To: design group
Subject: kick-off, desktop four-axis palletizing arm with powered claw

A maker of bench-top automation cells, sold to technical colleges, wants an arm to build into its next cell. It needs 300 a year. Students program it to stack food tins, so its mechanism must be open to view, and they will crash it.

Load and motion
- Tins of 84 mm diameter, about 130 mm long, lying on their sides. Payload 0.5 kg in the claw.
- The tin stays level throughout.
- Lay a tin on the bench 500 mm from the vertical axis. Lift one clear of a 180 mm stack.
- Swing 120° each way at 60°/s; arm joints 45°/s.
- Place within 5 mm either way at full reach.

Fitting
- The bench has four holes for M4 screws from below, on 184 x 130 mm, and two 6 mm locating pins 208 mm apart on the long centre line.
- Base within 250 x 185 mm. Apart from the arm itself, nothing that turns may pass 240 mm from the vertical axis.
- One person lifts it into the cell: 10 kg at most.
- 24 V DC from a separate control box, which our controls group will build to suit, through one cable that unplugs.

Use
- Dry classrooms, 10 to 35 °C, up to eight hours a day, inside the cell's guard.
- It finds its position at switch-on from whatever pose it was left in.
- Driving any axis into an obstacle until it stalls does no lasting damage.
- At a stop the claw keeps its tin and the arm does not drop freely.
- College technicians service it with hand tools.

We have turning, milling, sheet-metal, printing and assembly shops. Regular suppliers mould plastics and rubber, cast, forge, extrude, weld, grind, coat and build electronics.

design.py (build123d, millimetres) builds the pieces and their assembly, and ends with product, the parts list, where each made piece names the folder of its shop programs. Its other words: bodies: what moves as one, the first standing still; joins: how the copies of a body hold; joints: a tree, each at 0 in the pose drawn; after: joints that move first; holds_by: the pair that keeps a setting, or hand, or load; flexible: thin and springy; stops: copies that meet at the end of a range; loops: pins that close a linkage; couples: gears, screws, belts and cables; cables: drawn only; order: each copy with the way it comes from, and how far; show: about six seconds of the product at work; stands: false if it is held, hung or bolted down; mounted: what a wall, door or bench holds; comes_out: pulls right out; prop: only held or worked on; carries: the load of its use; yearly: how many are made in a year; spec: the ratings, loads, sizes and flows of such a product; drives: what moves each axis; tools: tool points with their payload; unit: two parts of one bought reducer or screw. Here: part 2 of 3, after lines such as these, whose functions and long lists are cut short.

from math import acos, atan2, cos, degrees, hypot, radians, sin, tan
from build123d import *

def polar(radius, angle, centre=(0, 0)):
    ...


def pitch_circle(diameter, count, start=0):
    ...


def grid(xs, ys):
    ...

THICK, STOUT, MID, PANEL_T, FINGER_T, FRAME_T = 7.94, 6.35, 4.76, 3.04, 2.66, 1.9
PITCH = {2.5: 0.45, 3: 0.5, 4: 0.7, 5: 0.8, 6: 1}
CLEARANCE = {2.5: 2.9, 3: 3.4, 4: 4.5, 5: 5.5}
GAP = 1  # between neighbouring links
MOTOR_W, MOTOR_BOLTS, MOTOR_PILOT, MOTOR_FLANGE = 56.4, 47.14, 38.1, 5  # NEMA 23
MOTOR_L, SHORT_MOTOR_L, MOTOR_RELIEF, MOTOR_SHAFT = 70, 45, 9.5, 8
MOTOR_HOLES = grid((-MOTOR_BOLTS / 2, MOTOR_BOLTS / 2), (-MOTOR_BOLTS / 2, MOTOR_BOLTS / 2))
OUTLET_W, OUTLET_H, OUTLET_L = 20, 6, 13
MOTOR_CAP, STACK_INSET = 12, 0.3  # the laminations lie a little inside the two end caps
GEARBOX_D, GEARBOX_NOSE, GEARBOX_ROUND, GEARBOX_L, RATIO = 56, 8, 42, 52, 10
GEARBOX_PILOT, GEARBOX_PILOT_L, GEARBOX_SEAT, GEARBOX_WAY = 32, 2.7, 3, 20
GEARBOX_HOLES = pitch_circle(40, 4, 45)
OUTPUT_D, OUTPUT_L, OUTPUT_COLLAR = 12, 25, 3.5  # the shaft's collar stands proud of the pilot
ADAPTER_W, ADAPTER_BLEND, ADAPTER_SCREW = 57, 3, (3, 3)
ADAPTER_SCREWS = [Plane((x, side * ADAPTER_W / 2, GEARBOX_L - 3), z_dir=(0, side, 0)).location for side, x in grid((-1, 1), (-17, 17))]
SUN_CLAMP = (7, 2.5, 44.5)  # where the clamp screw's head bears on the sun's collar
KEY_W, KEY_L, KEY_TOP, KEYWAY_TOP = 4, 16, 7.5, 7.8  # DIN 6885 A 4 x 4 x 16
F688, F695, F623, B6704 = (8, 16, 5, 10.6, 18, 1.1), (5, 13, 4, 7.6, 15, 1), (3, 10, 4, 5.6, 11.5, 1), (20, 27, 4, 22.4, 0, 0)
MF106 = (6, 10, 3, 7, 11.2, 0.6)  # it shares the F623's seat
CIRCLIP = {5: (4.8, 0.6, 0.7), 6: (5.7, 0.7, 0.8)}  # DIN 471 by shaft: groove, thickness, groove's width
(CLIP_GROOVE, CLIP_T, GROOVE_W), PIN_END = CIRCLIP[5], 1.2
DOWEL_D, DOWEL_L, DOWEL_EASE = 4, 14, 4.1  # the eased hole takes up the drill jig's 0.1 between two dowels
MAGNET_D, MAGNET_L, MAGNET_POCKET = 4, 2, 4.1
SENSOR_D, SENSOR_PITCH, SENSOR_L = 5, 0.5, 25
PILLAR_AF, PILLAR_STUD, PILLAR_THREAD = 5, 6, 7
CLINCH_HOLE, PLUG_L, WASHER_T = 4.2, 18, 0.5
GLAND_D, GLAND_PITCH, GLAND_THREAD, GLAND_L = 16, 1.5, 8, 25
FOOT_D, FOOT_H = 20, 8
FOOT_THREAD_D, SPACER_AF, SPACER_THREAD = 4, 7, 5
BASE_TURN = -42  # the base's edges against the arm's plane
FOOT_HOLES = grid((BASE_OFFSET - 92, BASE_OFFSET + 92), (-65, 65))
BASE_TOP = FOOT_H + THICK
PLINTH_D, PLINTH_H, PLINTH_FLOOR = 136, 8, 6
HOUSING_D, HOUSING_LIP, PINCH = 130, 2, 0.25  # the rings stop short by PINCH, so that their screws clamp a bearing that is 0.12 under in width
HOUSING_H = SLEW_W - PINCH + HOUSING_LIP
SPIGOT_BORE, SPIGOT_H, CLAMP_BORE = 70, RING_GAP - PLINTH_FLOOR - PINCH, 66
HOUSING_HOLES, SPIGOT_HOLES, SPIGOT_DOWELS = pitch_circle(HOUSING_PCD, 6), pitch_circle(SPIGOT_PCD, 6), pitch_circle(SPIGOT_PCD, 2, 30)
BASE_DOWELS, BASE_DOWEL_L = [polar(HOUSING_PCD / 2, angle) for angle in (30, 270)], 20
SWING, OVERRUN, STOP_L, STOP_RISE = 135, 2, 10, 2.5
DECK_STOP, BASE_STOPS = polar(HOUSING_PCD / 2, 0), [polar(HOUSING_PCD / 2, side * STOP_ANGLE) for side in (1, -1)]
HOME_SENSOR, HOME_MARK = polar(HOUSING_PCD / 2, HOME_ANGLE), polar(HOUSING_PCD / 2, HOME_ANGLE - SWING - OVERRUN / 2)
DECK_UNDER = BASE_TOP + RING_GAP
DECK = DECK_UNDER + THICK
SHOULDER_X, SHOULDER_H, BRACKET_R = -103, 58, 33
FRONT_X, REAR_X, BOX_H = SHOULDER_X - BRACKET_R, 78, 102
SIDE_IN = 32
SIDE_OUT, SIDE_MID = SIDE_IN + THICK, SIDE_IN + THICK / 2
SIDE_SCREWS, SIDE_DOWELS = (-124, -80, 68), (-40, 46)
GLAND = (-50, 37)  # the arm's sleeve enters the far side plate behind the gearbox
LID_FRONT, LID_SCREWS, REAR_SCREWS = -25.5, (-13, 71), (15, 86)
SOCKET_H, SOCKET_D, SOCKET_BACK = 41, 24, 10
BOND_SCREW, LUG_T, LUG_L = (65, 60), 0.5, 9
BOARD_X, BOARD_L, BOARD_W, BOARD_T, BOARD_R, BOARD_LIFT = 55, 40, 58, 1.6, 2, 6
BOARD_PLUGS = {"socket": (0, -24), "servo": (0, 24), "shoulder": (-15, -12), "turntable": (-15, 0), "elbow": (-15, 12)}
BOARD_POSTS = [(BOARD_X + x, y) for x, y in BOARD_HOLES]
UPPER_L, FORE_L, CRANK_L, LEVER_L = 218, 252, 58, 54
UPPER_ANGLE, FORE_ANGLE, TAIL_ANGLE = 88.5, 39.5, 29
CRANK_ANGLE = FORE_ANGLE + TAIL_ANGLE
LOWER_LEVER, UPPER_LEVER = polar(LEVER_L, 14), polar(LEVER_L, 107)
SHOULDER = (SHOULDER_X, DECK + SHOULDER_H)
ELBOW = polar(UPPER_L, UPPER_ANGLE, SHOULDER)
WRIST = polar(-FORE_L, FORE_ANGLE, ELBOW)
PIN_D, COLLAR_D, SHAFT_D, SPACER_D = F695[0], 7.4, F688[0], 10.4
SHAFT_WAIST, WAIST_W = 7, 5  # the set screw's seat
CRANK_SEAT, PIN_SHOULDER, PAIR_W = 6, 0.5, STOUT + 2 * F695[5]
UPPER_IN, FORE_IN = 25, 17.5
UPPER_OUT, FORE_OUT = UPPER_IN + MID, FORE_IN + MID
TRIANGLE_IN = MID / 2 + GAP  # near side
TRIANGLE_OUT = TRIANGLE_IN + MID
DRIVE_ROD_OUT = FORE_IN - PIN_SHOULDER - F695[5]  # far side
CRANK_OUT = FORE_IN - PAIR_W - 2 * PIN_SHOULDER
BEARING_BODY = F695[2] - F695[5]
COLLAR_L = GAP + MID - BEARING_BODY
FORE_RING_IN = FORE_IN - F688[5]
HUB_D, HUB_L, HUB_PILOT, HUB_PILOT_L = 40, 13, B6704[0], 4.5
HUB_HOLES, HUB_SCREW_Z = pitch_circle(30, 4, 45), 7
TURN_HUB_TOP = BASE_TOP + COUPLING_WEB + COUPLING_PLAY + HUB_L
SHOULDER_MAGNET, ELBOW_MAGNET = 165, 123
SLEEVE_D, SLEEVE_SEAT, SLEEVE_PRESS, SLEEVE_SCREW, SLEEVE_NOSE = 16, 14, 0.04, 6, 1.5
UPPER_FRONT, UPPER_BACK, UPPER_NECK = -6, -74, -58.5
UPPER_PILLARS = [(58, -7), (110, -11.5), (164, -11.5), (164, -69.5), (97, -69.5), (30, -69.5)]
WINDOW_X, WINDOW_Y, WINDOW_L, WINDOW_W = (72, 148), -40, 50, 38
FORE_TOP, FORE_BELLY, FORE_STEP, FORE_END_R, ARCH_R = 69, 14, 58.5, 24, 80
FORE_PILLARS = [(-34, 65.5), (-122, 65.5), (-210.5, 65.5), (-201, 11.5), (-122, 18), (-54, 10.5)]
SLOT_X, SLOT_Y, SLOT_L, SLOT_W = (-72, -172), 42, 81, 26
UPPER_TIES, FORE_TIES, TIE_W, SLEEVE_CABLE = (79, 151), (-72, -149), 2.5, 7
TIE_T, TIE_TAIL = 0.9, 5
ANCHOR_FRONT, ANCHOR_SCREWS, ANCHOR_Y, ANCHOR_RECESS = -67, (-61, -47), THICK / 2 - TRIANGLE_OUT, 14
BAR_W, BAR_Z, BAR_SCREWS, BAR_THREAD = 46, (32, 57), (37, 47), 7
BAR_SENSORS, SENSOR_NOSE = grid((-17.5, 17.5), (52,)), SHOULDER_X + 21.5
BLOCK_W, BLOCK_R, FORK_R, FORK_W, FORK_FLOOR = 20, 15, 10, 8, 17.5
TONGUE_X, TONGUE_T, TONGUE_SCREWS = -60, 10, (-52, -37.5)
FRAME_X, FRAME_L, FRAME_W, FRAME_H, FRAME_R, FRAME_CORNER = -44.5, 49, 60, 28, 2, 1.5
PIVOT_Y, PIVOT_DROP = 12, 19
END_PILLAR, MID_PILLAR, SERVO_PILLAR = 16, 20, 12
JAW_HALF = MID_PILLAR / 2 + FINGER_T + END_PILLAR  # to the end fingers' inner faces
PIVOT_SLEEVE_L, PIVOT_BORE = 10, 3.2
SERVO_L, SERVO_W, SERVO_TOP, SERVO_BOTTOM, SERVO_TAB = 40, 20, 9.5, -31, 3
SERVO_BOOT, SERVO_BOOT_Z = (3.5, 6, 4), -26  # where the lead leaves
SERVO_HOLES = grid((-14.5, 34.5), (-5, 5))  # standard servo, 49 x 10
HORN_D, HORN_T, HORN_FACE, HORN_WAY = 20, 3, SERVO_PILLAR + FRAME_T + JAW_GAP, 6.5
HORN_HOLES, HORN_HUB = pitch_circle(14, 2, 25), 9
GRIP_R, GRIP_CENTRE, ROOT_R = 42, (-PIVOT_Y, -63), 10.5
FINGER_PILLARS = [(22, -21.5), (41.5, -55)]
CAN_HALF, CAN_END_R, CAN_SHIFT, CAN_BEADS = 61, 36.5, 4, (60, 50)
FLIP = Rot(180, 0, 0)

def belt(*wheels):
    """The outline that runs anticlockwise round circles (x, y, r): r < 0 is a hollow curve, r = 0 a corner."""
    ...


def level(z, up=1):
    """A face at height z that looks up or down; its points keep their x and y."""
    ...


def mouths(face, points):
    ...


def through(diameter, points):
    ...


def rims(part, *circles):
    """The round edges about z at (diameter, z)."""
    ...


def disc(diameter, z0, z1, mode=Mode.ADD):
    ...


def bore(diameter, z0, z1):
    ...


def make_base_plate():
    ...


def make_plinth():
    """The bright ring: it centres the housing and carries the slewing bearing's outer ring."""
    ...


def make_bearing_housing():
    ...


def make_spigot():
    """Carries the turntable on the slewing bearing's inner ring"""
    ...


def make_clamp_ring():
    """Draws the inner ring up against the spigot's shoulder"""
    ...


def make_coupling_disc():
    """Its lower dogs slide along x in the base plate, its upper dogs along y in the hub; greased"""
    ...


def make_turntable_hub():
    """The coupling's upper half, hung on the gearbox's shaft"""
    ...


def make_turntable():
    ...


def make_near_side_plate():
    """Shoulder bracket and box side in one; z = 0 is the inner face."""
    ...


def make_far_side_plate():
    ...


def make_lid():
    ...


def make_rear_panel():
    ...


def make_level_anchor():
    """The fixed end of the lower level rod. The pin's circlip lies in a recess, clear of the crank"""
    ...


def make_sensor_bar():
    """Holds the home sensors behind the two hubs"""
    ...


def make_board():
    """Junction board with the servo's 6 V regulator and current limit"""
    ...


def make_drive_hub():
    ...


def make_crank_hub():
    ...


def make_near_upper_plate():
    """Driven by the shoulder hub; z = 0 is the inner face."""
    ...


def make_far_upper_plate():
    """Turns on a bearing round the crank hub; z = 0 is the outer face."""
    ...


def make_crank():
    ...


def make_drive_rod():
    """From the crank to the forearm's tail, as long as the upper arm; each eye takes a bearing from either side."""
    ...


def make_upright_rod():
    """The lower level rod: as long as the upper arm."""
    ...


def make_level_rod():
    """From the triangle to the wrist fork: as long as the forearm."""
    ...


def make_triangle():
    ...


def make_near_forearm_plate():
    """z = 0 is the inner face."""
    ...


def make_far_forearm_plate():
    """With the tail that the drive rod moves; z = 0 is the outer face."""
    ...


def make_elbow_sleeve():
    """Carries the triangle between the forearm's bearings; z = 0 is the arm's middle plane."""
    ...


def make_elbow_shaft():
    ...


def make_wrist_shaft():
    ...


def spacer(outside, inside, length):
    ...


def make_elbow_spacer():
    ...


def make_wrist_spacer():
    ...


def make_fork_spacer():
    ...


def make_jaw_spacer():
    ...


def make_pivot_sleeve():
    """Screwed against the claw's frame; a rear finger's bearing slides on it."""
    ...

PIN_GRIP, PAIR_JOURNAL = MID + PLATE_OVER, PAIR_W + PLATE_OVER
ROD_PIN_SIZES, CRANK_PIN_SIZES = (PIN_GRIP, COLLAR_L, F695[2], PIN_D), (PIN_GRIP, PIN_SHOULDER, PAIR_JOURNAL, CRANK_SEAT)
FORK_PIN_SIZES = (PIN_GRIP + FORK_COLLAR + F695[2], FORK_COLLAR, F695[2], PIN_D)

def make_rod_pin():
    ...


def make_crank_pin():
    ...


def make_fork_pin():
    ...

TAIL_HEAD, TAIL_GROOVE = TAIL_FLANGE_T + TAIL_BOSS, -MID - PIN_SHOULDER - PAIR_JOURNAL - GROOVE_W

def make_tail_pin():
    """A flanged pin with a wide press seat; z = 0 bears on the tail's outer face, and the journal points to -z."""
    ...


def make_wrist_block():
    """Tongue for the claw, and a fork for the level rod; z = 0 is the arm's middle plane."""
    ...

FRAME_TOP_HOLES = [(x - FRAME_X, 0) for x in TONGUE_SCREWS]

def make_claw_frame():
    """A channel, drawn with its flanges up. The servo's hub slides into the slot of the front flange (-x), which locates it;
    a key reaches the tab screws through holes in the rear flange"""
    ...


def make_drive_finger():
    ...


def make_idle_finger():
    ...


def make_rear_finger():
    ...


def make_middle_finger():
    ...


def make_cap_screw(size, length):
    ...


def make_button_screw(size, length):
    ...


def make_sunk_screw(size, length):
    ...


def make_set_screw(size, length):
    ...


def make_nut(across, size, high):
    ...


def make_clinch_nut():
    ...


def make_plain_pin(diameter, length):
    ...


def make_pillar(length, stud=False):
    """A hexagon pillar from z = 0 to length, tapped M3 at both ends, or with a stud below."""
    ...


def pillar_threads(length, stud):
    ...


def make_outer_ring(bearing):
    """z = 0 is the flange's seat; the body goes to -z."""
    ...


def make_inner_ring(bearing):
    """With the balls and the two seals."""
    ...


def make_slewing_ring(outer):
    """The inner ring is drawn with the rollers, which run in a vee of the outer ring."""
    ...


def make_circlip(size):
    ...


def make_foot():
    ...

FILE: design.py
def make_foot_spacer():
    """z = 0 bears on the base plate; the stud points up."""
    with BuildPart() as part:
        with BuildSketch():
            RegularPolygon(SPACER_AF / 2, 6, major_radius=False)
        extrude(amount=-FOOT_H)
        disc(FOOT_THREAD_D, 0, PILLAR_STUD)
        bore(FOOT_THREAD_D, -FOOT_H, SPACER_THREAD - FOOT_H)
    return part.part


def sunk_heads(places, head, key):
    """The heads of a bought unit's own screws, each in its counterbore."""
    with BuildPart() as room:
        disc(head + 1, -2, 0)
        bore(head, -2, -0.4)
        with BuildSketch():
            RegularPolygon(key / 2, 6, major_radius=False)
        extrude(amount=-1.8)
    with Locations(*places):
        add(room.part, mode=Mode.SUBTRACT)


def make_stator(length):
    """A NEMA 23 stepper's case and windings; z = 0 is its flange, and its leads leave on -y."""
    half, rear_cap = MOTOR_W / 2, length - OUTLET_L
    with BuildPart() as motor:
        with BuildSketch():
            RectangleRounded(MOTOR_W, MOTOR_W, 4)
        extrude(amount=MOTOR_FLANGE)
        through(5, MOTOR_HOLES)
        for z0, z1, inset in ((MOTOR_FLANGE, MOTOR_CAP, 0), (MOTOR_CAP, rear_cap, STACK_INSET), (rear_cap, length, 0)):
            with BuildSketch(Plane.XY.offset(z0)) as body:
                Rectangle(MOTOR_W - 2 * inset, MOTOR_W - 2 * inset)
                with GridLocations(MOTOR_W, MOTOR_W, 2, 2):
                    RectangleRounded(2 * MOTOR_RELIEF, 2 * MOTOR_RELIEF, 4.5, mode=Mode.SUBTRACT)
                fillet([v for v in body.vertices() if max(abs(v.X), abs(v.Y)) > half - inset - 1e-4], 1.5)
            extrude(amount=z1 - z0)
        disc(MOTOR_PILOT, -1.6, 0)
        with Locations((0, -half - OUTLET_H / 2, length - OUTLET_L / 2)):
            Box(OUTLET_W, OUTLET_H, OUTLET_L)
        sunk_heads([level(length)(*p) for p in grid((-25.5, 25.5), (-15.5, 15.5))], 3, 1.5)
        bore(MOTOR_SHAFT + 0.1, -1.6, length)
        bore(11, length - 3, length)
        bore(35.4, 11, length - 12)
    return motor.part


def make_rotor(length):
    with BuildPart() as rotor:
        disc(MOTOR_SHAFT, -21, length - 1)
        disc(35, 11.5, length - 12.5)
    return rotor.part


def make_gearbox_nose():
    """The bright output flange; z = 0 is the mounting face, and the shaft points to -z."""
    with BuildPart() as nose:
        disc(GEARBOX_D, 0, GEARBOX_NOSE)
        disc(48, GEARBOX_NOSE, 15)
        disc(GEARBOX_PILOT, -GEARBOX_PILOT_L, 0)
        bore(OUTPUT_D + 3.1, -GEARBOX_PILOT_L, 15)
        with mouths(level(0, -1), GEARBOX_HOLES):
            Hole(5 / 2, 10)
    return nose.part


def make_gearbox_case():
    """Ring gear, case and square motor adapter."""
    with BuildPart() as case:
        disc(GEARBOX_D, GEARBOX_NOSE, GEARBOX_ROUND)
        with Locations((0, 0, GEARBOX_ROUND - ADAPTER_BLEND / 2)):
            Cone(GEARBOX_D / 2, GEARBOX_D / 2 + ADAPTER_BLEND, ADAPTER_BLEND)
        with BuildSketch(Plane.XY.offset(GEARBOX_L)) as square:
            RectangleRounded(ADAPTER_W, ADAPTER_W, 4)
        extrude(amount=GEARBOX_ROUND - GEARBOX_L)
        extrude(square.sketch, -GEARBOX_L, mode=Mode.INTERSECT)
        with mouths(level(GEARBOX_L), MOTOR_HOLES):
            Hole(4 / 2, GEARBOX_L - GEARBOX_ROUND)
        bore(48, GEARBOX_NOSE, 15)
        bore(43.6, 15, 30)
        bore(20.1, 30, GEARBOX_L)
        bore(25, 39, GEARBOX_L)
        with Locations(Plane((-SUN_CLAMP[0], 0, SUN_CLAMP[2]), z_dir=(0, -1, 0))):  # the key's way to the clamp
            Cylinder(3, GEARBOX_D, align=(Align.CENTER, Align.CENTER, Align.MIN), mode=Mode.SUBTRACT)
        bore(MOTOR_PILOT, GEARBOX_L - 2, GEARBOX_L)
        sunk_heads([Rot(0, 0, angle) * Plane((GEARBOX_D / 2, 0, 16), z_dir=(1, 0, 0)).location for angle in range(45, 360, 90)], 5.5, 2.5)
        with Locations(*ADAPTER_SCREWS):
            Hole(ADAPTER_SCREW[0] / 2, ADAPTER_SCREW[1])
    return case.part


CLAMP_SCREW = Plane((-SUN_CLAMP[0], -SUN_CLAMP[1], SUN_CLAMP[2]), z_dir=(0, -1, 0)).location


def make_gearbox_sun():
    """Sun gear with the clamp for the motor's shaft."""
    with BuildPart() as sun:
        disc(4.6, 21, 30.3)
        disc(20, 30.3, GEARBOX_L - 3)
        disc(22, 40, GEARBOX_L - 3)
        bore(MOTOR_SHAFT, GEARBOX_L - 21, GEARBOX_L)
        with Locations((0, 0, 38)):
            Box(12, 1, 12, align=(Align.MAX, Align.CENTER, Align.MIN), mode=Mode.SUBTRACT)
        with Locations(CLAMP_SCREW):
            Cylinder(3, 10, align=(Align.CENTER, Align.CENTER, Align.MIN), mode=Mode.SUBTRACT)
            Hole(CLEARANCE[3] / 2, SUN_CLAMP[1])
            Hole(3 / 2, 12)
    return sun.part


def make_gearbox_carrier():
    """Three planets on their carrier, and the output shaft with its key on +x."""
    with BuildPart() as carrier:
        disc(OUTPUT_D, -OUTPUT_L, 0)
        chamfer(rims(carrier, (OUTPUT_D, -OUTPUT_L)), 0.5)
        disc(OUTPUT_D + 3, -OUTPUT_COLLAR, 15.1)
        disc(40, 15.1, 20)
        with PolarLocations(12, 3):
            disc(6, 20, 21)
            disc(19, 21, 29.9)
        with BuildSketch(Plane.YZ):
            with Locations((0, 1.5 + KEY_L / 2 - OUTPUT_L)):
                SlotOverall(KEY_L, KEY_W, rotation=90)
        extrude(amount=KEY_TOP)
        bore(4, -OUTPUT_L, 10 - OUTPUT_L)
    return carrier.part


SERVO_MID, SERVO_SHELL = SERVO_L / 2 - SERVO_W / 2, (-23, -5)


def make_servo_case():
    """z = 0 is the front of the mounting tabs, and the output is on the z axis."""
    with BuildPart() as case:
        for z0, z1, inset in ((SERVO_BOTTOM, SERVO_SHELL[0], 0), (*SERVO_SHELL, 1), (SERVO_SHELL[1], SERVO_TOP, 0)):
            with BuildSketch(Plane.XY.offset(z0)):
                with Locations((SERVO_MID, 0)):
                    RectangleRounded(SERVO_L - 2 * inset, SERVO_W - 2 * inset, 1.5 - inset)
            extrude(amount=z1 - z0)
        with BuildSketch():
            with Locations((SERVO_MID, 0)):
                RectangleRounded(54.5, 18.5, 1.5)
        extrude(amount=-SERVO_TAB)
        with Locations((-SERVO_W / 2, 0, SERVO_BOOT_Z)):
            Box(*SERVO_BOOT, align=(Align.MAX, Align.CENTER, Align.CENTER))
        disc(13, SERVO_TOP, SERVO_TOP + 1.5)
        bore(6, 0, SERVO_PILLAR)
        through(CLEARANCE[3], SERVO_HOLES)
    return case.part


def make_servo_shell():
    """The aluminium middle case."""
    with BuildPart() as shell:
        with BuildSketch(Plane.XY.offset(SERVO_SHELL[0])):
            with Locations((SERVO_MID, 0)):
                RectangleRounded(SERVO_L, SERVO_W, 1.5)
                RectangleRounded(SERVO_L - 2, SERVO_W - 2, 0.5, mode=Mode.SUBTRACT)
        extrude(amount=SERVO_SHELL[1] - SERVO_SHELL[0])
    return shell.part


def make_servo_horn():
    """Output spline with its disc horn."""
    with BuildPart() as horn:
        disc(5.9, 0.1, HORN_FACE)
        disc(HORN_HUB, SERVO_TOP + 1.6, HORN_FACE)
        disc(HORN_D, HORN_FACE - HORN_T, HORN_FACE)
        bore(3, HORN_FACE - 8, HORN_FACE)
        through(3, HORN_HOLES)
    return horn.part


def make_sensor():
    """z = 0 is its sensing face; the lead leaves at +z."""
    return make_plain_pin(SENSOR_D, SENSOR_L)


def make_socket():
    """z = 0 is the panel's outer face."""
    with BuildPart() as socket:
        disc(SOCKET_D, -SOCKET_BACK, 0)
        disc(30, 0, 2)
        disc(26, 2, 16)
        chamfer(rims(socket, (26, 16)), 0.8)
        bore(22, 5, 16)
        with Locations((0, 10.5, 10)):
            Box(2, 2, 10)
        with Locations(*pitch_circle(16, 12, 15), *pitch_circle(8, 6), (0, 0)):
            disc(1.5, 5, 13)
    return socket.part


def make_gland():
    """z = 0 bears on the plate; its cap clamps the sleeve."""
    with BuildPart() as gland:
        with BuildSketch():
            RegularPolygon(19 / 2, 6, major_radius=False)
        extrude(amount=3.5)
        disc(GLAND_D, -GLAND_THREAD, 0)
        disc(15.2, 3.5, 5.5)
        disc(21.2, 5.5, GLAND_L)
        chamfer(rims(gland, (21.2, GLAND_L)), 3)
        bore(SLEEVE_CABLE, -GLAND_THREAD, GLAND_L)
    return gland.part


def make_lug():
    """A ring terminal whose barrel points along +x."""
    with BuildPart() as lug:
        with BuildSketch():
            Circle(2.75)
            Rectangle(LUG_L, 2.6, align=(Align.MIN, Align.CENTER))
            Circle(1.6, mode=Mode.SUBTRACT)
        extrude(amount=LUG_T)
        with Locations((LUG_L - 2, 0, 1.3)):
            Box(4, 2.6, 2.6)
    return lug.part


def make_plug(width, height):
    """A plug mated with its socket, along z."""
    with BuildPart() as plug:
        Box(width, height, PLUG_L)
        fillet(plug.edges().filter_by(Axis.Z), 0.6)
    return plug.part


def make_tie(strip, plate_t, tail=0):
    """A cable tie round a plate's edge strip (x across it, y outward from its outer face) and the sleeve."""
    def loop(r):
        return belt((0, -plate_t, r), (strip, -plate_t, r), (strip, 0, r), (strip / 2, SLEEVE_CABLE / 2, SLEEVE_CABLE / 2 + r), (0, 0, r))
    with BuildPart() as tie:
        extrude(loop(TIE_T), TIE_W / 2, both=True)
        with Locations((-2.2, -plate_t / 2)):
            Box(4, 4.4, 4.4)
            if tail:
                Box(TIE_T, 2.2 + tail, TIE_W, align=(Align.CENTER, Align.MAX, Align.CENTER))
        extrude(loop(0), TIE_W, both=True, mode=Mode.SUBTRACT)
    return tie.part


def make_can():
    """A barrel-shaped food can along z, its cap at +z."""
    with BuildPart() as can:
        with BuildSketch(Plane.XZ):
            with BuildLine():
                belly = Line((GRIP_R, -17), (GRIP_R, 10))
                for end, way in ((1, 1), (0, -1)):
                    TangentArc(belly @ end, (CAN_END_R, way * (CAN_HALF - 6)), tangent=(0, way))
                Polyline((CAN_END_R, CAN_HALF - 6), (CAN_END_R, CAN_HALF + 4), (0, CAN_HALF + 4), (0, 3 - CAN_HALF), (CAN_END_R, 3 - CAN_HALF), (CAN_END_R, 6 - CAN_HALF))
            make_face()
        revolve(axis=Axis.Z)
    return can.part


def make_can_end():
    with BuildPart() as end:
        disc(2 * CAN_END_R + 3, -CAN_HALF, 3 - CAN_HALF)
        fillet(end.edges().filter_by(GeomType.CIRCLE), 1)
        bore(2 * CAN_END_R - 3, -CAN_HALF, 2 - CAN_HALF)
        for diameter in CAN_BEADS:
            with Locations((0, 0, 2 - CAN_HALF)):
                Torus(diameter / 2, 0.6)
    return end.part


def make_can_cap():
    with BuildPart() as cap:
        disc(2 * CAN_END_R + 6, CAN_HALF - 1, CAN_HALF + 8)
        fillet(cap.edges().filter_by(GeomType.CIRCLE), 1)
        bore(2 * CAN_END_R, CAN_HALF - 1, CAN_HALF + 8)
    return cap.part


def make_can_lid():
    with BuildPart() as lid:
        disc(2 * CAN_END_R, CAN_HALF + 4, CAN_HALF + 7.5)
        bore(2 * CAN_END_R - 4, CAN_HALF + 6, CAN_HALF + 8)
        for diameter in CAN_BEADS:
            with Locations((0, 0, CAN_HALF + 6)):
                Torus(diameter / 2, 0.6)
    return lid.part


# ---- Places. In the arm's frames x and y lie in its plane, and z points to the near side.
def in_plane(point, angle=0):
    return Pos(point[0], 0, point[1]) * Rot(90, 0, 0) * Rot(0, 0, angle)


def near(frame, depth, point=(0, 0), turn=0):
    return frame * Pos(*point, depth) * Rot(0, 0, turn)


def far(frame, depth, point=(0, 0), turn=0):
    return frame * Pos(*point, -depth) * Rot(0, 0, turn) * FLIP


def on_base(point, z):
    return Rot(0, 0, BASE_TURN) * Pos(*point, z)


SIDE, AXIS = in_plane((0, DECK)), in_plane(SHOULDER)
UPPER, CRANK = in_plane(SHOULDER, UPPER_ANGLE), in_plane(SHOULDER, CRANK_ANGLE)
TRIANGLE, FORE, HAND = in_plane(ELBOW), in_plane(ELBOW, FORE_ANGLE), in_plane(WRIST)
CRANK_PIN, TAIL_PIN = (polar(CRANK_L, CRANK_ANGLE, p) for p in (SHOULDER, ELBOW))
LOWER_PINS = [(p[0] + LOWER_LEVER[0], p[1] + LOWER_LEVER[1]) for p in (SHOULDER, ELBOW)]
UPPER_PINS = [(p[0] + UPPER_LEVER[0], p[1] + UPPER_LEVER[1]) for p in (ELBOW, WRIST)]
GEARBOXES = [Pos(0, 0, DECK) * Rot(0, 0, 90), near(AXIS, SIDE_OUT), far(AXIS, SIDE_OUT, turn=180)]
CASES = [place * Rot(0, 0, turn) for place, turn in zip(GEARBOXES, (0, 90, -90))]  # each with its key's way to the rear
OUTPUTS = [on_base((0, 0), DECK), near(UPPER, SIDE_OUT, turn=90), far(CRANK, SIDE_OUT, turn=90)]
HUBS = [on_base((0, 0), TURN_HUB_TOP), near(UPPER, UPPER_IN, turn=90), far(CRANK, UPPER_IN, turn=90)]
ACROSS = Plane.YZ.location  # x across the arm, y up, z to the rear
BAR = Pos(ANCHOR_FRONT, 0, DECK) * ACROSS
REAR = Pos(REAR_X + PANEL_T, 0, DECK) * ACROSS
SENSORS = [Pos(*HOME_SENSOR, DECK_UNDER), *[Pos(SENSOR_NOSE, 0, DECK) * ACROSS * Pos(*p) for p in BAR_SENSORS]]
RADIAL = Rot(0, 90, 0)
HUB_MAGNETS = [HUBS[1] * Rot(0, 0, SHOULDER_MAGNET), HUBS[2] * Rot(0, 0, ELBOW_MAGNET)]
HOUSING_TOP = BASE_TOP + PLINTH_FLOOR + PINCH + HOUSING_H
GLAND_AT = far(SIDE, SIDE_OUT, GLAND)
# Rod pins: at the anchor, and at the triangle's lower and upper lever
PINS = [*[near(in_plane(p), TRIANGLE_OUT) for p in LOWER_PINS], far(in_plane(UPPER_PINS[0]), -TRIANGLE_IN)]
FORK_PIN_AT, CRANK_PIN_AT, TAIL_PIN_AT = far(in_plane(UPPER_PINS[1]), MID / 2), far(in_plane(CRANK_PIN), CRANK_OUT), far(in_plane(TAIL_PIN), FORE_OUT)
DRIVE_ROD = near(in_plane(CRANK_PIN, UPPER_ANGLE), -DRIVE_ROD_OUT)
PIN_STACKS = [*[(p, ROD_PIN_SIZES) for p in PINS], (FORK_PIN_AT, FORK_PIN_SIZES)]
# 1 to 3 on the rod pins, 4 and 5 in the fork, 6 and 7 on the crank pin, 8 and 9 on the tail pin
ROD_BEARINGS = [*[p * Pos(0, 0, COLLAR_L + BEARING_BODY) for p in PINS], *[side(HAND, BLOCK_W / 2, UPPER_LEVER) for side in (far, near)],
                *[place for x in (0, UPPER_L) for place in (far(DRIVE_ROD, 0, (x, 0)), near(DRIVE_ROD, STOUT, (x, 0)))]]
# Two a pin, the journal's first; the last two hold the drive rod on the crank pin and the tail pin
CLIPS = [*[place for p, (stack, collar, journal, _) in PIN_STACKS for place in (p * Pos(0, 0, collar + journal), p * Pos(0, 0, -stack - CLIP_T) * Rot(0, 0, 40))],
         CRANK_PIN_AT * Pos(0, 0, PIN_SHOULDER + PAIR_JOURNAL), TAIL_PIN_AT * Pos(0, 0, TAIL_GROOVE + GROOVE_W - CLIP_T)]
MAIN_BEARINGS = [side(frame, depth, point) * FLIP for frame, depth, point in ((UPPER, UPPER_IN, (UPPER_L, 0)), (FORE, FORE_IN, (0, 0)), (FORE, FORE_IN, (-FORE_L, 0))) for side in (near, far)]
CLAW = Pos(WRIST[0] + FRAME_X, 0, WRIST[1] - BLOCK_R)
FRAME = CLAW * FLIP
# Jaws: x outward, y up; z points to the front on the near jaw and to the rear on the far one
NEAR_JAW, FAR_JAW = (CLAW * Rot(0, 0, turn) * Pos(0, PIVOT_Y, -PIVOT_DROP) * ACROSS for turn in (180, 0))
JAWS = (NEAR_JAW, FAR_JAW)
FRONT_PIVOT, REAR_PIVOTS = FAR_JAW * FLIP, [NEAR_JAW * FLIP, FAR_JAW]
JAW_PIVOTS = [FRONT_PIVOT, *REAR_PIVOTS]
SERVO = near(NEAR_JAW, FRAME_L / 2 - FRAME_T - SERVO_PILLAR, turn=180)
CAN = CLAW * Pos(CAN_SHIFT, 0, GRIP_CENTRE[1] - PIVOT_DROP) * RADIAL
UPPER_STRIP, FORE_STRIP = WINDOW_Y - WINDOW_W / 2 - UPPER_BACK, FORE_TOP - SLOT_Y - SLOT_W / 2
UPPER_TIE_AT = [UPPER * Plane((x, UPPER_BACK, -UPPER_OUT), (0, 1, 0), (-1, 0, 0)).location for x in UPPER_TIES]
FORE_TIE_AT = [FORE * Plane((x, FORE_TOP, -FORE_OUT), (0, -1, 0), (1, 0, 0)).location for x in FORE_TIES]
LUGS = [far(SIDE, SIDE_OUT, BOND_SCREW, 10), REAR * Pos(SIDE_MID, REAR_SCREWS[1]) * Rot(0, 0, -60)]
PLUG = HAND * Pos(5, -34, -32) * Rot(90, 0, 0)
BOX_PLUG_X, BOX_PLUG_Z = 47, 70  # the turntable motor's plug
MOTOR_PLUGS = [*[Pos(-70, y, DECK + 4) * ACROSS for y in (-14, 14)], Pos(BOX_PLUG_X, 0, DECK + BOX_PLUG_Z)]

if __name__ == "__main__":
    m4x16, m4x20, m5x16 = make_sunk_screw(4, 16), make_sunk_screw(4, 20), make_sunk_screw(5, 16)
    m4x25, m4x12_cap, m4x16_button = make_sunk_screw(4, 25), make_cap_screw(4, 12), make_button_screw(4, 16)
    m3x10_button, m3x6_button = (make_button_screw(3, length) for length in (10, 6))
    m3x14, m3x12, m3x10, m3x8, m3x6 = (make_cap_screw(3, length) for length in (14, 12, 10, 8, 6))
    panel_screw, hub_screw, wrist_screw, sleeve_screw = make_cap_screw(2.5, 8), make_set_screw(5, 12), make_set_screw(4, 10), make_set_screw(4, 4)
    foot, dowel, magnet = make_foot(), make_plain_pin(DOWEL_D, DOWEL_L), make_plain_pin(MAGNET_D, MAGNET_L)
    nose, case, sun, carrier = make_gearbox_nose(), make_gearbox_case(), make_gearbox_sun(), make_gearbox_carrier()
    stator, rotor, adapter_screw = make_stator(MOTOR_L), make_rotor(MOTOR_L), make_set_screw(*ADAPTER_SCREW)
    foot_spacer, base_dowel = make_foot_spacer(), make_plain_pin(DOWEL_D, BASE_DOWEL_L)
    stop_pin, m3x6_sunk = make_plain_pin(DOWEL_D, STOP_L), make_sunk_screw(3, 6)
    sensor, sensor_nut, lug, clinch_nut, clip = make_sensor(), make_nut(8, SENSOR_D, 2.5), make_lug(), make_clinch_nut(), make_circlip(PIN_D)
    outer = {bearing: make_outer_ring(bearing) for bearing in (F688, F695, F623, MF106)}
    inner = {bearing: make_inner_ring(bearing) for bearing in (F688, F695, F623, MF106)}
    upper_pillar, fore_pillar, servo_pillar, first_pillar = (make_pillar(length) for length in (2 * UPPER_IN, 2 * FORE_IN, SERVO_PILLAR, END_PILLAR))
    board_pillar, middle_pillar, last_pillar = (make_pillar(length, stud=True) for length in (BOARD_LIFT, MID_PILLAR, END_PILLAR))
    rod_pin, elbow_spacer, wrist_spacer, pivot_sleeve = make_rod_pin(), make_elbow_spacer(), make_wrist_spacer(), make_pivot_sleeve()
    middle_finger, rear_finger, motor_plug = make_middle_finger(), make_rear_finger(), make_plug(9.6, 8)
    upper_tie, fore_tie, washer = make_tie(UPPER_STRIP, MID), make_tie(FORE_STRIP, MID, TIE_TAIL), spacer(7, 3.2, WASHER_T)
    motors, sides, jaw_out = [place * Pos(0, 0, GEARBOX_L) for place in GEARBOXES], (-SIDE_MID, SIDE_MID), JAW_HALF + FINGER_T

    assembly = Compound(children=[
        on_base((0, 0), FOOT_H) * make_base_plate(),  # Base plate-1
        *[on_base(p, FOOT_H) * foot for p in FOOT_HOLES],  # Foot
        *[on_base(p, FOOT_H) * foot_spacer for p in FOOT_HOLES],  # Foot spacer
        on_base((0, 0), BASE_TOP) * make_plinth(),  # Plinth-1
        on_base((0, 0), BASE_TOP + PLINTH_FLOOR + PINCH) * make_bearing_housing(),  # Bearing housing-1
        *[on_base(p, FOOT_H) * FLIP * m4x20 for p in HOUSING_HOLES],  # Housing screw
        *[on_base(p, HOUSING_TOP + STOP_RISE - STOP_L) * stop_pin for p in BASE_STOPS],  # Stop pin
        Pos(*DECK_STOP, DECK_UNDER - STOP_RISE) * stop_pin,  # Stop pin-3
        on_base((0, 0), BASE_TOP) * make_coupling_disc(),  # Coupling disc-1
        Pos(0, 0, BASE_TOP + PLINTH_FLOOR) * make_slewing_ring(outer=True),  # Slewing bearing outer ring-1
        Pos(0, 0, BASE_TOP + PLINTH_FLOOR) * make_slewing_ring(outer=False),  # Slewing bearing inner ring-1
        Pos(0, 0, DECK_UNDER - SPIGOT_H) * make_spigot(),  # Spigot-1
        Pos(0, 0, BASE_TOP + PLINTH_FLOOR - MID) * make_clamp_ring(),  # Clamp ring-1
        *[Pos(*p, BASE_TOP + PLINTH_FLOOR - MID) * FLIP * m4x25 for p in SPIGOT_HOLES],  # Spigot screw
        Pos(0, 0, DECK_UNDER) * make_turntable(),  # Turntable-1
        *[Pos(*p, DECK_UNDER) * dowel for p in grid(SIDE_DOWELS, sides)],  # Dowel
        *[Pos(*p, DECK - DOWEL_L) * dowel for p in SPIGOT_DOWELS],  # Dowel
        *[on_base(p, FOOT_H) * base_dowel for p in BASE_DOWELS],  # Base dowel
        near(SIDE, SIDE_IN) * make_near_side_plate(),  # Near side plate-1
        near(SIDE, -SIDE_OUT) * make_far_side_plate(),  # Far side plate-1
        *[Pos(*p, DECK_UNDER) * FLIP * m4x16 for p in grid(SIDE_SCREWS, sides) + grid(ANCHOR_SCREWS, (ANCHOR_Y,))],  # Deck screw
        Pos(0, 0, DECK + BOX_H) * make_lid(),  # Lid-1
        REAR * Pos(0, 0, -PANEL_T) * make_rear_panel(),  # Rear panel-1
        *[Pos(*p, DECK + BOX_H + PANEL_T) * panel_screw for p in grid(LID_SCREWS, sides)],  # Panel screw
        *[REAR * Pos(*p, LUG_T * (p == (SIDE_MID, REAR_SCREWS[1]))) * panel_screw for p in grid(sides, REAR_SCREWS)],  # Panel screw
        REAR * Pos(0, SOCKET_H) * make_socket(),  # Socket-1
        REAR * Pos(0, SOCKET_H, -PANEL_T - 3) * make_nut(28, SOCKET_D, 3),  # Socket nut-1
        GLAND_AT * make_gland(),  # Gland-1
        *[place * lug for place in LUGS],  # Ring lug
        LUGS[0] * Pos(0, 0, LUG_T) * m3x6_button,  # Lug screw-1
        *[Pos(*p, DECK) * board_pillar for p in BOARD_POSTS],  # Board pillar
        Pos(BOARD_X, 0, DECK + BOARD_LIFT) * make_board(),  # Junction board-1
        *[Pos(*p, DECK + BOARD_LIFT + BOARD_T) * m3x6_button for p in BOARD_POSTS],  # Board screw

        *[place * nose for place in GEARBOXES],  # Gearbox nose
        *[place * case for place in CASES],  # Gearbox case
        *[place * spot * adapter_screw for place in CASES for spot in ADAPTER_SCREWS],  # Adapter screw
        *[place * sun for place in CASES],  # Gearbox sun
        *[place * CLAMP_SCREW * m3x8 for place in CASES],  # Clamp screw
        *[place * carrier for place in OUTPUTS],  # Gearbox carrier
        *[place * Pos(*p, -THICK) * FLIP * m5x16 for place in GEARBOXES for p in GEARBOX_HOLES],  # Gearbox screw
        motors[0] * make_stator(SHORT_MOTOR_L),  # Turntable stator-1
        motors[0] * make_rotor(SHORT_MOTOR_L),  # Turntable rotor-1
        *[place * stator for place in motors[1:]],  # Arm stator
        *[place * rotor for place in motors[1:]],  # Arm rotor
        *[place * Pos(*p, MOTOR_FLANGE) * m4x12_cap for place in motors for p in MOTOR_HOLES],  # Motor screw
        HUBS[0] * make_turntable_hub(),  # Turntable hub-1
        HUBS[1] * make_drive_hub(),  # Drive hub-1
        HUBS[2] * make_crank_hub(),  # Crank hub-1
        *[place * Pos(KEY_TOP + 12, 0, -HUB_SCREW_Z) * RADIAL * hub_screw for place in HUBS],  # Hub set screw
        on_base(HOME_MARK, HOUSING_TOP - MAGNET_L) * magnet,  # Magnet-1
        *[place * Pos(HUB_D / 2 - MAGNET_L, 0, -HUB_SCREW_Z) * RADIAL * magnet for place in HUB_MAGNETS],  # Magnet
        *[place * sensor for place in SENSORS],  # Home sensor
        *[place * sensor_nut for place in (Pos(*HOME_SENSOR, DECK), *[BAR * Pos(*p) for p in BAR_SENSORS])],  # Sensor nut
        near(SIDE, TRIANGLE_OUT - THICK) * make_level_anchor(),  # Level anchor-1
        BAR * Pos(0, 0, -MID) * make_sensor_bar(),  # Sensor bar-1
        *[far(BAR, MID, (ANCHOR_Y, z)) * m3x10 for z in BAR_SCREWS],  # Bar screw

        near(UPPER, UPPER_IN) * make_near_upper_plate(),  # Near upper plate-1

        near(UPPER, -UPPER_OUT) * make_far_upper_plate(),  # Far upper plate-1
        *[near(UPPER, UPPER_OUT, p) * m4x16 for p in HUB_HOLES],  # Hub screw
        *[near(CRANK, MID - CRANK_OUT, p) * m4x16_button for p in HUB_HOLES],  # Crank screw
        near(UPPER, -UPPER_IN) * make_outer_ring(B6704),  # Shoulder bearing outer ring-1
        near(UPPER, -UPPER_IN) * make_inner_ring(B6704),  # Shoulder bearing inner ring-1
        *[near(UPPER, -UPPER_IN, p) * upper_pillar for p in UPPER_PILLARS],  # Upper pillar
        *[side(UPPER, UPPER_OUT, p) * m3x10_button for side in (near, far) for p in UPPER_PILLARS],  # Upper arm screw
        near(CRANK, -CRANK_OUT) * make_crank(),  # Crank-1
        DRIVE_ROD * make_drive_rod(),  # Drive rod-1
        near(in_plane(LOWER_PINS[0], UPPER_ANGLE), TRIANGLE_OUT + GAP) * make_upright_rod(),  # Upright rod-1
        near(in_plane(UPPER_PINS[1], FORE_ANGLE), -MID / 2) * make_level_rod(),  # Level rod-1
        *[place * rod_pin for place in PINS],  # Rod pin
        CRANK_PIN_AT * make_crank_pin(),  # Crank pin-1
        TAIL_PIN_AT * make_tail_pin(),  # Tail pin-1
        FORK_PIN_AT * make_fork_pin(),  # Fork pin-1
        near(HAND, MID / 2, UPPER_LEVER) * make_fork_spacer(),  # Fork spacer-1
        *[place * outer[F695] for place in ROD_BEARINGS],  # Rod bearing outer ring
        *[place * inner[F695] for place in ROD_BEARINGS],  # Rod bearing inner ring
        *[place * clip for place in CLIPS],  # Circlip
        far(CRANK_PIN_AT, PIN_GRIP) * make_circlip(CRANK_SEAT),  # Crank circlip-1

        near(TRIANGLE, TRIANGLE_IN) * make_triangle(),  # Triangle-1
        TRIANGLE * make_elbow_sleeve(),  # Elbow sleeve-1
        TRIANGLE * Pos(SHAFT_WAIST / 2 + 4, 0, -SLEEVE_SCREW) * RADIAL * sleeve_screw,  # Sleeve set screw-1
        TRIANGLE * make_elbow_shaft(),  # Elbow shaft-1
        *[side(TRIANGLE, FORE_RING_IN + F688[2]) * elbow_spacer for side in (near, far)],  # Elbow spacer
        *[place * outer[F688] for place in MAIN_BEARINGS],  # Main bearing outer ring
        *[place * inner[F688] for place in MAIN_BEARINGS],  # Main bearing inner ring
        near(FORE, FORE_IN) * make_near_forearm_plate(),  # Near forearm plate-1
        near(FORE, -FORE_OUT) * make_far_forearm_plate(),  # Far forearm plate-1
        *[near(FORE, -FORE_IN, p) * fore_pillar for p in FORE_PILLARS],  # Forearm pillar
        *[side(FORE, FORE_OUT, p) * m3x10_button for side in (near, far) for p in FORE_PILLARS],  # Forearm screw
        *[place * upper_tie for place in UPPER_TIE_AT],  # Upper arm tie
        *[place * fore_tie for place in FORE_TIE_AT],  # Forearm tie

        HAND * make_wrist_block(),  # Wrist block-1
        HAND * make_wrist_shaft(),  # Wrist shaft-1
        *[side(HAND, BLOCK_W / 2) * wrist_spacer for side in (near, far)],  # Wrist spacer
        HAND * Pos(0, -SHAFT_WAIST / 2 - 10) * Rot(90, 0, 0) * wrist_screw,  # Wrist set screw-1
        FRAME * make_claw_frame(),  # Claw frame-1
        *[CLAW * Pos(*p, TONGUE_T) * m3x14 for p in FRAME_TOP_HOLES],  # Tongue screw
        *[FRAME * Pos(*p, FRAME_T) * clinch_nut for p in FRAME_TOP_HOLES],  # Clinch nut
        *[near(place, FRAME_L / 2 - FRAME_T) * FLIP * clinch_nut for place in JAW_PIVOTS],  # Clinch nut
        SERVO * make_servo_case(),  # Servo case-1
        SERVO * make_servo_shell(),  # Servo shell-1
        SERVO * make_servo_horn(),  # Servo horn-1
        *[SERVO * Pos(*p) * servo_pillar for p in SERVO_HOLES],  # Servo pillar
        *[near(SERVO, SERVO_PILLAR + FRAME_T, p) * m3x6_sunk for p in SERVO_HOLES],  # Frame screw
        near(SERVO, HORN_FACE) * m3x6_button,  # Servo screw-1
        *[far(SERVO, SERVO_TAB, p) * m3x8 for p in SERVO_HOLES],  # Tab screw
        near(NEAR_JAW, JAW_HALF) * make_drive_finger(),  # Drive finger-1
        near(FAR_JAW, -jaw_out) * make_idle_finger(),  # Idle finger-1
        *[near(jaw, z) * middle_finger for jaw in JAWS for z in (MID_PILLAR / 2, -MID_PILLAR / 2 - FINGER_T)],  # Middle finger
        *[place * rear_finger for place in (near(NEAR_JAW, -jaw_out), near(FAR_JAW, JAW_HALF))],  # Rear finger
        *[near(jaw, -JAW_HALF, p) * first_pillar for jaw in JAWS for p in FINGER_PILLARS],  # First jaw pillar
        *[near(jaw, -MID_PILLAR / 2, p) * middle_pillar for jaw in JAWS for p in FINGER_PILLARS],  # Middle jaw pillar
        *[near(jaw, JAW_HALF - END_PILLAR, p) * last_pillar for jaw in JAWS for p in FINGER_PILLARS],  # Last jaw pillar
        *[side(jaw, jaw_out, p) * m3x8 for jaw in JAWS for side in (far, near) for p in FINGER_PILLARS],  # Finger screw
        *[near(NEAR_JAW, jaw_out, p) * m3x6 for p in HORN_HOLES],  # Horn screw
        near(FRONT_PIVOT, FRAME_L / 2) * make_jaw_spacer(),  # Jaw spacer-1
        near(FRONT_PIVOT, jaw_out) * outer[F623],  # Jaw bearing outer ring-1
        near(FRONT_PIVOT, jaw_out) * inner[F623],  # Jaw bearing inner ring-1
        near(FRONT_PIVOT, jaw_out + F623[5]) * washer,  # Pivot washer-1
        near(FRONT_PIVOT, jaw_out + F623[5] + WASHER_T) * m3x12,  # Pivot screw-1
        *[near(place, FRAME_L / 2) * pivot_sleeve for place in REAR_PIVOTS],  # Pivot sleeve
        *[near(place, jaw_out) * outer[MF106] for place in REAR_PIVOTS],  # Floating bearing outer ring
        *[near(place, jaw_out) * inner[MF106] for place in REAR_PIVOTS],  # Floating bearing inner ring
        *[near(place, FRAME_L / 2 + PIVOT_SLEEVE_L) * washer for place in REAR_PIVOTS],  # Pivot washer
        *[near(place, FRAME_L / 2 + PIVOT_SLEEVE_L + WASHER_T) * m3x14 for place in REAR_PIVOTS],  # Rear pivot screw
        PLUG * make_plug(10, 4.5),  # Servo plug-1
        *[place * motor_plug for place in MOTOR_PLUGS],  # Motor plug
        CAN * make_can(),  # Can-1
        CAN * make_can_end(),  # Can end-1
        CAN * make_can_cap(),  # Can cap-1
        CAN * make_can_lid(),  # Can lid-1
    ])


# ---- The product
def copies(name, *numbers):
    return [f"{name}-{n}" for n in numbers or (1,)]


def span(name, first, last):
    return copies(name, *range(first, last + 1))


def one(*names):
    return [f"{name}-1" for name in names]


def made(name, material="aluminium 6061-T6", finish="#dcdce0 matt anodised aluminium", **more):
    return {name: {"folder": name.lower().replace(" ", "_"), "material": material, "finish": finish, **more}}


def thread(size, start, end, point=(0, 0), male=False, pitch=None):
    return {"male": male, "d": size, "pitch": pitch or PITCH[size], "from": [*point, start], "to": [*point, end]}


def bought_pillar(length, stud=False):
    threads = [thread(3, *ends) for ends in pillar_threads(length, stud)] + [thread(3, 0, -PILLAR_STUD, male=True)] * stud
    kind = "male-female" if stud else "female-female"
    return {"bought": f"hexagon standoff M3 x {length:g}, {kind}", "material": "brass C360", "finish": "nickel", "threads": threads}


def bought_bearing(name, title, seals="steel"):
    return {f"{name} outer ring": {"bought": title, "material": "bearing steel 100Cr6", "finish": "steel"},
            f"{name} inner ring": {"bought": title, "material": "bearing steel 100Cr6", "finish": seals}}


def rings(name, *numbers):
    return copies(f"{name} outer ring", *numbers) + copies(f"{name} inner ring", *numbers)


def at(place, *point):
    return [round(v, 3) for v in (place * Pos(*point)).position] if point else [round(v, 3) for v in place.position]


def way(place, *vector):
    return [round(b - a, 4) for a, b in zip(place.position, (place * Pos(*vector)).position)]


def hinge(name, on, moves, point, **more):
    return {"name": name, "type": "hinge", "on": on, "moves": moves, "at": [point[0], 0, point[1]], "axis": NEAR, **more}


def put(names, direction=None, travel=60, **more):
    return {"put": names, **({"from": direction, "travel": travel} if direction else {}), **more}


def group(name, *steps):
    return {"group": name, "steps": list(steps)}


def gearmotor(n, motor, outward):
    """Gearbox n, with its motor screwed on."""
    return group(f"gearmotor {n}", put([f"Gearbox {part}-{n}" for part in ("nose", "case", "sun", "carrier")] + span("Adapter screw", 4 * n - 3, 4 * n)),
                 put(motor, outward), put(span("Motor screw", 4 * n - 3, 4 * n), outward, 90), put([f"Clamp screw-{n}"], way(CASES[n - 1], 0, -1)))


def jaw(n, first, last, toward):
    """A jaw is stacked up from one end finger; the end fingers have their bearings already."""
    pair, back = (2 * n - 1, 2 * n), [-v for v in toward]
    return [put([first]), put(copies("First jaw pillar", *pair), toward), put(copies("Finger screw", 4 * n - 3, 4 * n - 2), back),
            put(copies("Middle finger", 2 * n), toward), put(copies("Middle jaw pillar", *pair), toward),
            put(copies("Middle finger", 2 * n - 1), toward), put(copies("Last jaw pillar", *pair), toward),
            put([last], toward), put(copies("Finger screw", 4 * n - 1, 4 * n), toward)]


def fitted(name, piece, *bearings):
    """A flat piece on the press, with its bearings: (rings, the side they come from)."""
    return group(name, put([piece]), *[put(pair, side) for pair, side in bearings])


def cable(d, finish, *stations):
    return {"d": d, "finish": finish, "through": [list(station) for station in stations]}


def deck(x, y, z, *heading):
    """A cable's station in the turret, z above the turntable."""
    return ("turret", [x, y, round(DECK + z, 3)], list(heading))


def station(body, frame, point, heading):
    return (body, at(frame, *point), way(frame, *heading))


def board_plug(name, up=-1):
    x, y = BOARD_PLUGS[name]
    return deck(BOARD_X + x, y, BOARD_LIFT + BOARD_T, 0, 0, up)


def socket_pin(y, z):
    return deck(REAR_X + PANEL_T - SOCKET_BACK, y, SOCKET_H + z, 1, 0, 0)


def arm_motor_cables(side):
    """White leads from the motor, a sleeve through the side plate's notch, a plug, and a loom past the turntable's gearbox."""
    sleeve = deck(-107, side * 134, 13, -0.2, -side, -0.3)
    return [cable(3.4, "white plastic", deck(SHOULDER_X, side * 153, SHOULDER_H - MOTOR_W / 2 - OUTLET_H, -0.1, -side * 0.7, -0.7), sleeve),
            cable(6.5, "black rubber", sleeve, deck(-113, side * 85, 4.5, 0, -side, 0), deck(-106.5, side * 36, 3.8, 0.3, -side, 0), deck(-79, side * 14, 4, 1, 0, 0)),
            cable(3.4, "white plastic", deck(-61, side * 14, 4, 1, 0, 0), deck(-32, side * 21, 14, 1, side * 0.45, 0.6), deck(0, side * 30, 31, 1, 0, 0.3),
                  deck(35, side * 24, 37, 1, -side * 0.5, 0.1), socket_pin(side * 7, -2))]


UP, DOWN, NEAR, FAR, FRONT, BACK = [0, 0, 1], [0, 0, -1], [0, -1, 0], [0, 1, 0], [-1, 0, 0], [1, 0, 0]
GEARBOX = "planetary gearbox 10:1 for NEMA 23, 20 N m, backlash 15 arcmin"
ARM_MOTOR, TURN_MOTOR = "stepper motor NEMA 23, 1.8 deg, 3 A, 1.8 N m", "stepper motor NEMA 23 short, 1.8 deg, 2.5 A, 0.8 N m"
SERVO_NAME, SOCKET_NAME, CAN_NAME = "hobby servo 20 kg cm 6 V with disc horn", "round panel socket, 19 poles of 5 A, M24", "food can 360 g"
SCREWS = {"Housing screw": "ISO10642 M4x20", "Crank screw": "ISO7380 M4x16", "Spigot screw": "ISO10642 M4x25", "Deck screw": "ISO10642 M4x16",
          "Panel screw": "ISO4762 M2.5x8", "Lug screw": "ISO7380 M3x6", "Board screw": "ISO7380 M3x6", "Gearbox screw": "ISO10642 M5x16",
          "Hub set screw": "ISO4026 M5x12", "Bar screw": "ISO4762 M3x10", "Hub screw": "ISO10642 M4x16", "Upper arm screw": "ISO7380 M3x10",
          "Sleeve set screw": "ISO4026 M4x4", "Forearm screw": "ISO7380 M3x10", "Wrist set screw": "ISO4026 M4x10", "Tongue screw": "ISO4762 M3x14",
          "Servo screw": "ISO7380 M3x6", "Tab screw": "ISO4762 M3x8", "Finger screw": "ISO4762 M3x8", "Horn screw": "ISO4762 M3x6",
          "Clamp screw": "ISO4762 M3x8", "Pivot screw": "ISO4762 M3x12", "Pivot washer": "ISO7089 M3", "Sensor nut": "ISO4035 M5x0.5", "Clinch nut": "CLINCH M3", "Dowel": "ISO2338 4x14",
          "Stop pin": "ISO2338 4x10", "Base dowel": "ISO2338 4x20", "Rear pivot screw": "ISO4762 M3x14"}
ANODISED = ("Base plate", "Plinth", "Spigot", "Clamp ring", "Turntable", "Near side plate", "Far side plate", "Lid", "Rear panel", "Turntable hub", "Drive hub",
            "Crank hub", "Level anchor", "Sensor bar", "Near upper plate", "Far upper plate", "Drive rod", "Upright rod", "Level rod", "Triangle",
            "Elbow sleeve", "Elbow spacer", "Near forearm plate", "Far forearm plate", "Wrist block", "Wrist spacer", "Fork spacer", "Jaw spacer",
            "Drive finger", "Idle finger", "Middle finger", "Rear finger")
# Pins from 1.4021 bar as sold, quenched and tempered to a yield of 600: at full current a stalled elbow would bend the crank and tail pins with 310.
STAINLESS = {**dict.fromkeys(("Rod pin", "Crank pin", "Tail pin", "Fork pin"), 420), **dict.fromkeys(("Elbow shaft", "Wrist shaft", "Pivot sleeve"), 303)}
CAN_PARTS = one("Can", "Can end", "Can cap", "Can lid")


# The sleeve is clamped in the gland, 215 from its first tie. With the upper arm fully forward it needs 185; with the arm upright
# the rest lies in a loop behind the gearbox
SLEEVE_START = station("turret", GLAND_AT, (0, 0, GLAND_L), (0, 0, 1))
SLEEVE_LOOP = [deck(-26, 91, 28, 1, 0, -0.4), deck(-2, 67, 19, 0, -1, 0), deck(-7, 44, 41, -0.4, 0, 1), deck(-32, 44, 86, -0.25, -0.08, 1)]
ON_UPPER, ON_FORE = (UPPER_BACK + UPPER_STRIP / 2, -UPPER_OUT - SLEEVE_CABLE / 2), (FORE_TOP - FORE_STRIP / 2, -FORE_OUT - SLEEVE_CABLE / 2)
SLEEVE_END = station("forearm", FORE, (-231, 15, -27), (-0.5, -1, 0))
WRIST_WIRES = {"#a02040 plastic": -1, "#2838a0 plastic": 0, "white plastic": 1}  # side by side from the sleeve to the plug
# The servo's lead lies slack over the back of the near rear finger, which lifts it as the claw opens.
LEAD_START = [station("wrist", SERVO, (-SERVO_W / 2 - SERVO_BOOT[0], 0, SERVO_BOOT_Z), (-1, 0, -0.3)), station("wrist", HAND, (-24, -34, 33.5), (1, 0, 0.8)), station("near jaw", HAND, (-14.5, -42, 39), (1, -0.6, 0.2))]
SERVO_LEAD = [((-1, -55, 42), (0.8, -1, 0.1)), ((14, -66, 43), (1, -0.1, 0)),
              ((22, -57, 36), (-0.2, 1, -0.8)), ((7, -42, 15), (-0.3, 1, -1)), ((13, -23, -3), (1, 0.4, -0.6)), ((17, -30, -14), (-0.5, -1, -0.4)),
              ((0, -50, -18), (-0.5, -0.6, -0.5)), ((-1, -52, -30), (0.7, 0.4, -0.6)), ((5, -43, -32), (0, 1, 0))]


def jaw_parts(n):
    return [copy for name in ("Middle finger", "First jaw pillar", "Middle jaw pillar", "Last jaw pillar") for copy in span(name, 2 * n - 1, 2 * n)] + span("Finger screw", 4 * n - 3, 4 * n) + copies("Rear finger", n)


product = {
    "name": "Desktop four-axis palletizing robot arm with servo claw",
    "yearly": 300,
    "pieces": {
        **{k: v for name in ANODISED for k, v in made(name).items()},
        **made("Claw frame", "aluminium 5052-H32"),
        **made("Crank", "aluminium 7075-T6"),  # a stall at full current would press its pin's seat with 320 MPa
        **made("Coupling disc", "brass C360", "brass"),
        **{k: v for name, grade in STAINLESS.items() for k, v in made(name, f"stainless steel {grade}", "stainless steel").items()},
        **made("Bearing housing", finish="black anodised aluminium"),
        **made("Junction board", "FR4", "green"),
        **{name: {"bought": size, "finish": "stainless steel"} for name, size in SCREWS.items()},
        "Motor screw": {"bought": "ISO4762 M4x12", "finish": "blackened steel"},
        "Frame screw": {"bought": "countersunk socket screw M3 x 6, head 5.6", "material": "stainless steel 304", "finish": "stainless steel", "threads": [thread(3, -1.3, -6, male=True)]},
        "Magnet": {"bought": "MAGNET 4x2"},
        "Gland": {"bought": "GLAND M16", "finish": "black plastic"},
        "Foot": {"bought": "rubber foot 20 x 8, bore 7", "material": "rubber", "finish": "black rubber"},
        "Foot spacer": {"bought": "hexagon standoff M4 x 8, male-female", "material": "stainless steel 303", "finish": "stainless steel",
                        "threads": [thread(FOOT_THREAD_D, 0, PILLAR_STUD, male=True), thread(FOOT_THREAD_D, -FOOT_H, SPACER_THREAD - FOOT_H)]},
        **{name: {"bought": f"circlip DIN 471 {size} x {CIRCLIP[size][1]}", "material": "spring steel", "finish": "blackened steel", "flexible": True}
           for name, size in (("Circlip", PIN_D), ("Crank circlip", CRANK_SEAT))},
        **bought_bearing("Slewing bearing", "crossed roller bearing RA9008, 90 x 106 x 8"),
        **bought_bearing("Shoulder bearing", "ball bearing 6704-2RS, 20 x 27 x 4"),
        **bought_bearing("Main bearing", "flanged ball bearing F688A-ZZ, 8 x 16 x 5, C0 710 N"),
        **bought_bearing("Rod bearing", "flanged ball bearing F695-2RS, 5 x 13 x 4, C0 430 N", "#16285a plastic"),
        **bought_bearing("Jaw bearing", "flanged ball bearing F623-ZZ, 3 x 10 x 4"),
        **bought_bearing("Floating bearing", "flanged ball bearing MF106-ZZ, 6 x 10 x 3, C0 220 N"),
        "Gearbox nose": {"bought": GEARBOX, "finish": "aluminium", "grams": 130, "threads": [thread(5, 0, 10, p) for p in GEARBOX_HOLES]},
        "Gearbox case": {"bought": GEARBOX, "finish": "black paint", "grams": 380, "threads": [thread(4, GEARBOX_L, GEARBOX_ROUND, p) for p in MOTOR_HOLES]},
        "Adapter screw": {"bought": GEARBOX, "finish": "stainless steel", "grams": 0.1},
        "Gearbox sun": {"bought": GEARBOX, "finish": "steel", "grams": 40,
                        "threads": [{"male": False, "d": 3, "pitch": PITCH[3], "from": at(CLAMP_SCREW, 0, 0, -3), "to": at(CLAMP_SCREW, 0, 0, -11)}]},
        "Gearbox carrier": {"bought": GEARBOX, "finish": "steel", "grams": 160},
        "Arm stator": {"bought": ARM_MOTOR, "finish": "black paint", "grams": 720},
        "Arm rotor": {"bought": ARM_MOTOR, "finish": "steel", "grams": 300},
        "Turntable stator": {"bought": TURN_MOTOR, "finish": "black paint", "grams": 400},
        "Turntable rotor": {"bought": TURN_MOTOR, "finish": "steel", "grams": 150},
        "Servo case": {"bought": SERVO_NAME, "finish": "black plastic", "grams": 50},
        "Servo shell": {"bought": SERVO_NAME, "finish": "#b5122e paint", "grams": 6},
        "Servo horn": {"bought": SERVO_NAME, "finish": "aluminium", "grams": 6, "threads": [thread(3, HORN_FACE, HORN_FACE - 8), *[thread(3, HORN_FACE, HORN_FACE - HORN_T, p) for p in HORN_HOLES]]},
        "Home sensor": {"bought": "Hall proximity switch M5 x 0.5, 24 V, NPN", "finish": "nickel", "grams": 4, "threads": [thread(SENSOR_D, 0, SENSOR_L, male=True, pitch=SENSOR_PITCH)]},
        "Socket": {"bought": SOCKET_NAME, "finish": "nickel", "grams": 35, "threads": [thread(SOCKET_D, 0, -SOCKET_BACK, male=True, pitch=1)]},
        "Socket nut": {"bought": "panel nut M24 x 1", "finish": "nickel", "grams": 5, "threads": [thread(SOCKET_D, 0, 3, pitch=1)]},
        "Ring lug": {"bought": "crimp ring terminal M3", "material": "copper", "finish": "tin"},
        "Servo plug": {"bought": "servo plug and socket, 3 poles of 3 A, keyed", "finish": "black plastic", "grams": 2},
        "Motor plug": {"bought": "wire-to-wire plug and socket, 4 poles of 5 A, keyed", "finish": "black plastic", "grams": 3},
        "Upper pillar": bought_pillar(2 * UPPER_IN), "Forearm pillar": bought_pillar(2 * FORE_IN), "Servo pillar": bought_pillar(SERVO_PILLAR),
        "First jaw pillar": bought_pillar(END_PILLAR), "Middle jaw pillar": bought_pillar(MID_PILLAR, True),
        "Last jaw pillar": bought_pillar(END_PILLAR, True), "Board pillar": bought_pillar(BOARD_LIFT, True),
        **{name: {"bought": "cable tie 2.5 x 100", "material": "PA6", "finish": "black plastic", "flexible": True} for name in ("Upper arm tie", "Forearm tie")},
        "Can": {"bought": CAN_NAME, "finish": "#74302a paint", "grams": 384, "prop": True},
        "Can end": {"bought": CAN_NAME, "finish": "brass", "grams": 8, "prop": True},
        "Can cap": {"bought": CAN_NAME, "finish": "black plastic", "grams": 4, "prop": True},
        "Can lid": {"bought": CAN_NAME, "finish": "aluminium", "grams": 4, "prop": True},
    },
    "bodies": {
        "base": one("Base plate", "Plinth", "Bearing housing", "Slewing bearing outer ring", "Coupling disc", "Turntable hub", "Hub set screw", "Gearbox carrier", "Magnet")
        + span("Foot", 1, 4) + span("Foot spacer", 1, 4) + span("Housing screw", 1, 6) + span("Base dowel", 1, 2) + span("Stop pin", 1, 2),
        "turret": one("Turntable", "Slewing bearing inner ring", "Spigot", "Clamp ring", "Near side plate", "Far side plate", "Lid", "Rear panel", "Socket",
                      "Socket nut", "Gland", "Lug screw", "Junction board", "Turntable stator", "Level anchor", "Sensor bar", "Rod pin", "Rod bearing inner ring")
        + span("Spigot screw", 1, 6) + span("Dowel", 1, 6) + span("Deck screw", 1, 8) + span("Panel screw", 1, 8) + span("Ring lug", 1, 2)
        + span("Board pillar", 1, 4) + span("Board screw", 1, 4) + span("Gearbox nose", 1, 3) + span("Gearbox case", 1, 3) + span("Gearbox screw", 1, 12)
        + span("Adapter screw", 1, 12) + span("Arm stator", 1, 2) + span("Motor screw", 1, 12) + span("Home sensor", 1, 3) + span("Sensor nut", 1, 3)
        + span("Bar screw", 1, 2) + copies("Circlip", 1, 2) + span("Motor plug", 1, 3) + ["Stop pin-3"],
        "turntable rotor": ["Turntable rotor-1", "Gearbox sun-1", "Clamp screw-1"],
        "shoulder rotor": ["Arm rotor-1", "Gearbox sun-2", "Clamp screw-2"],
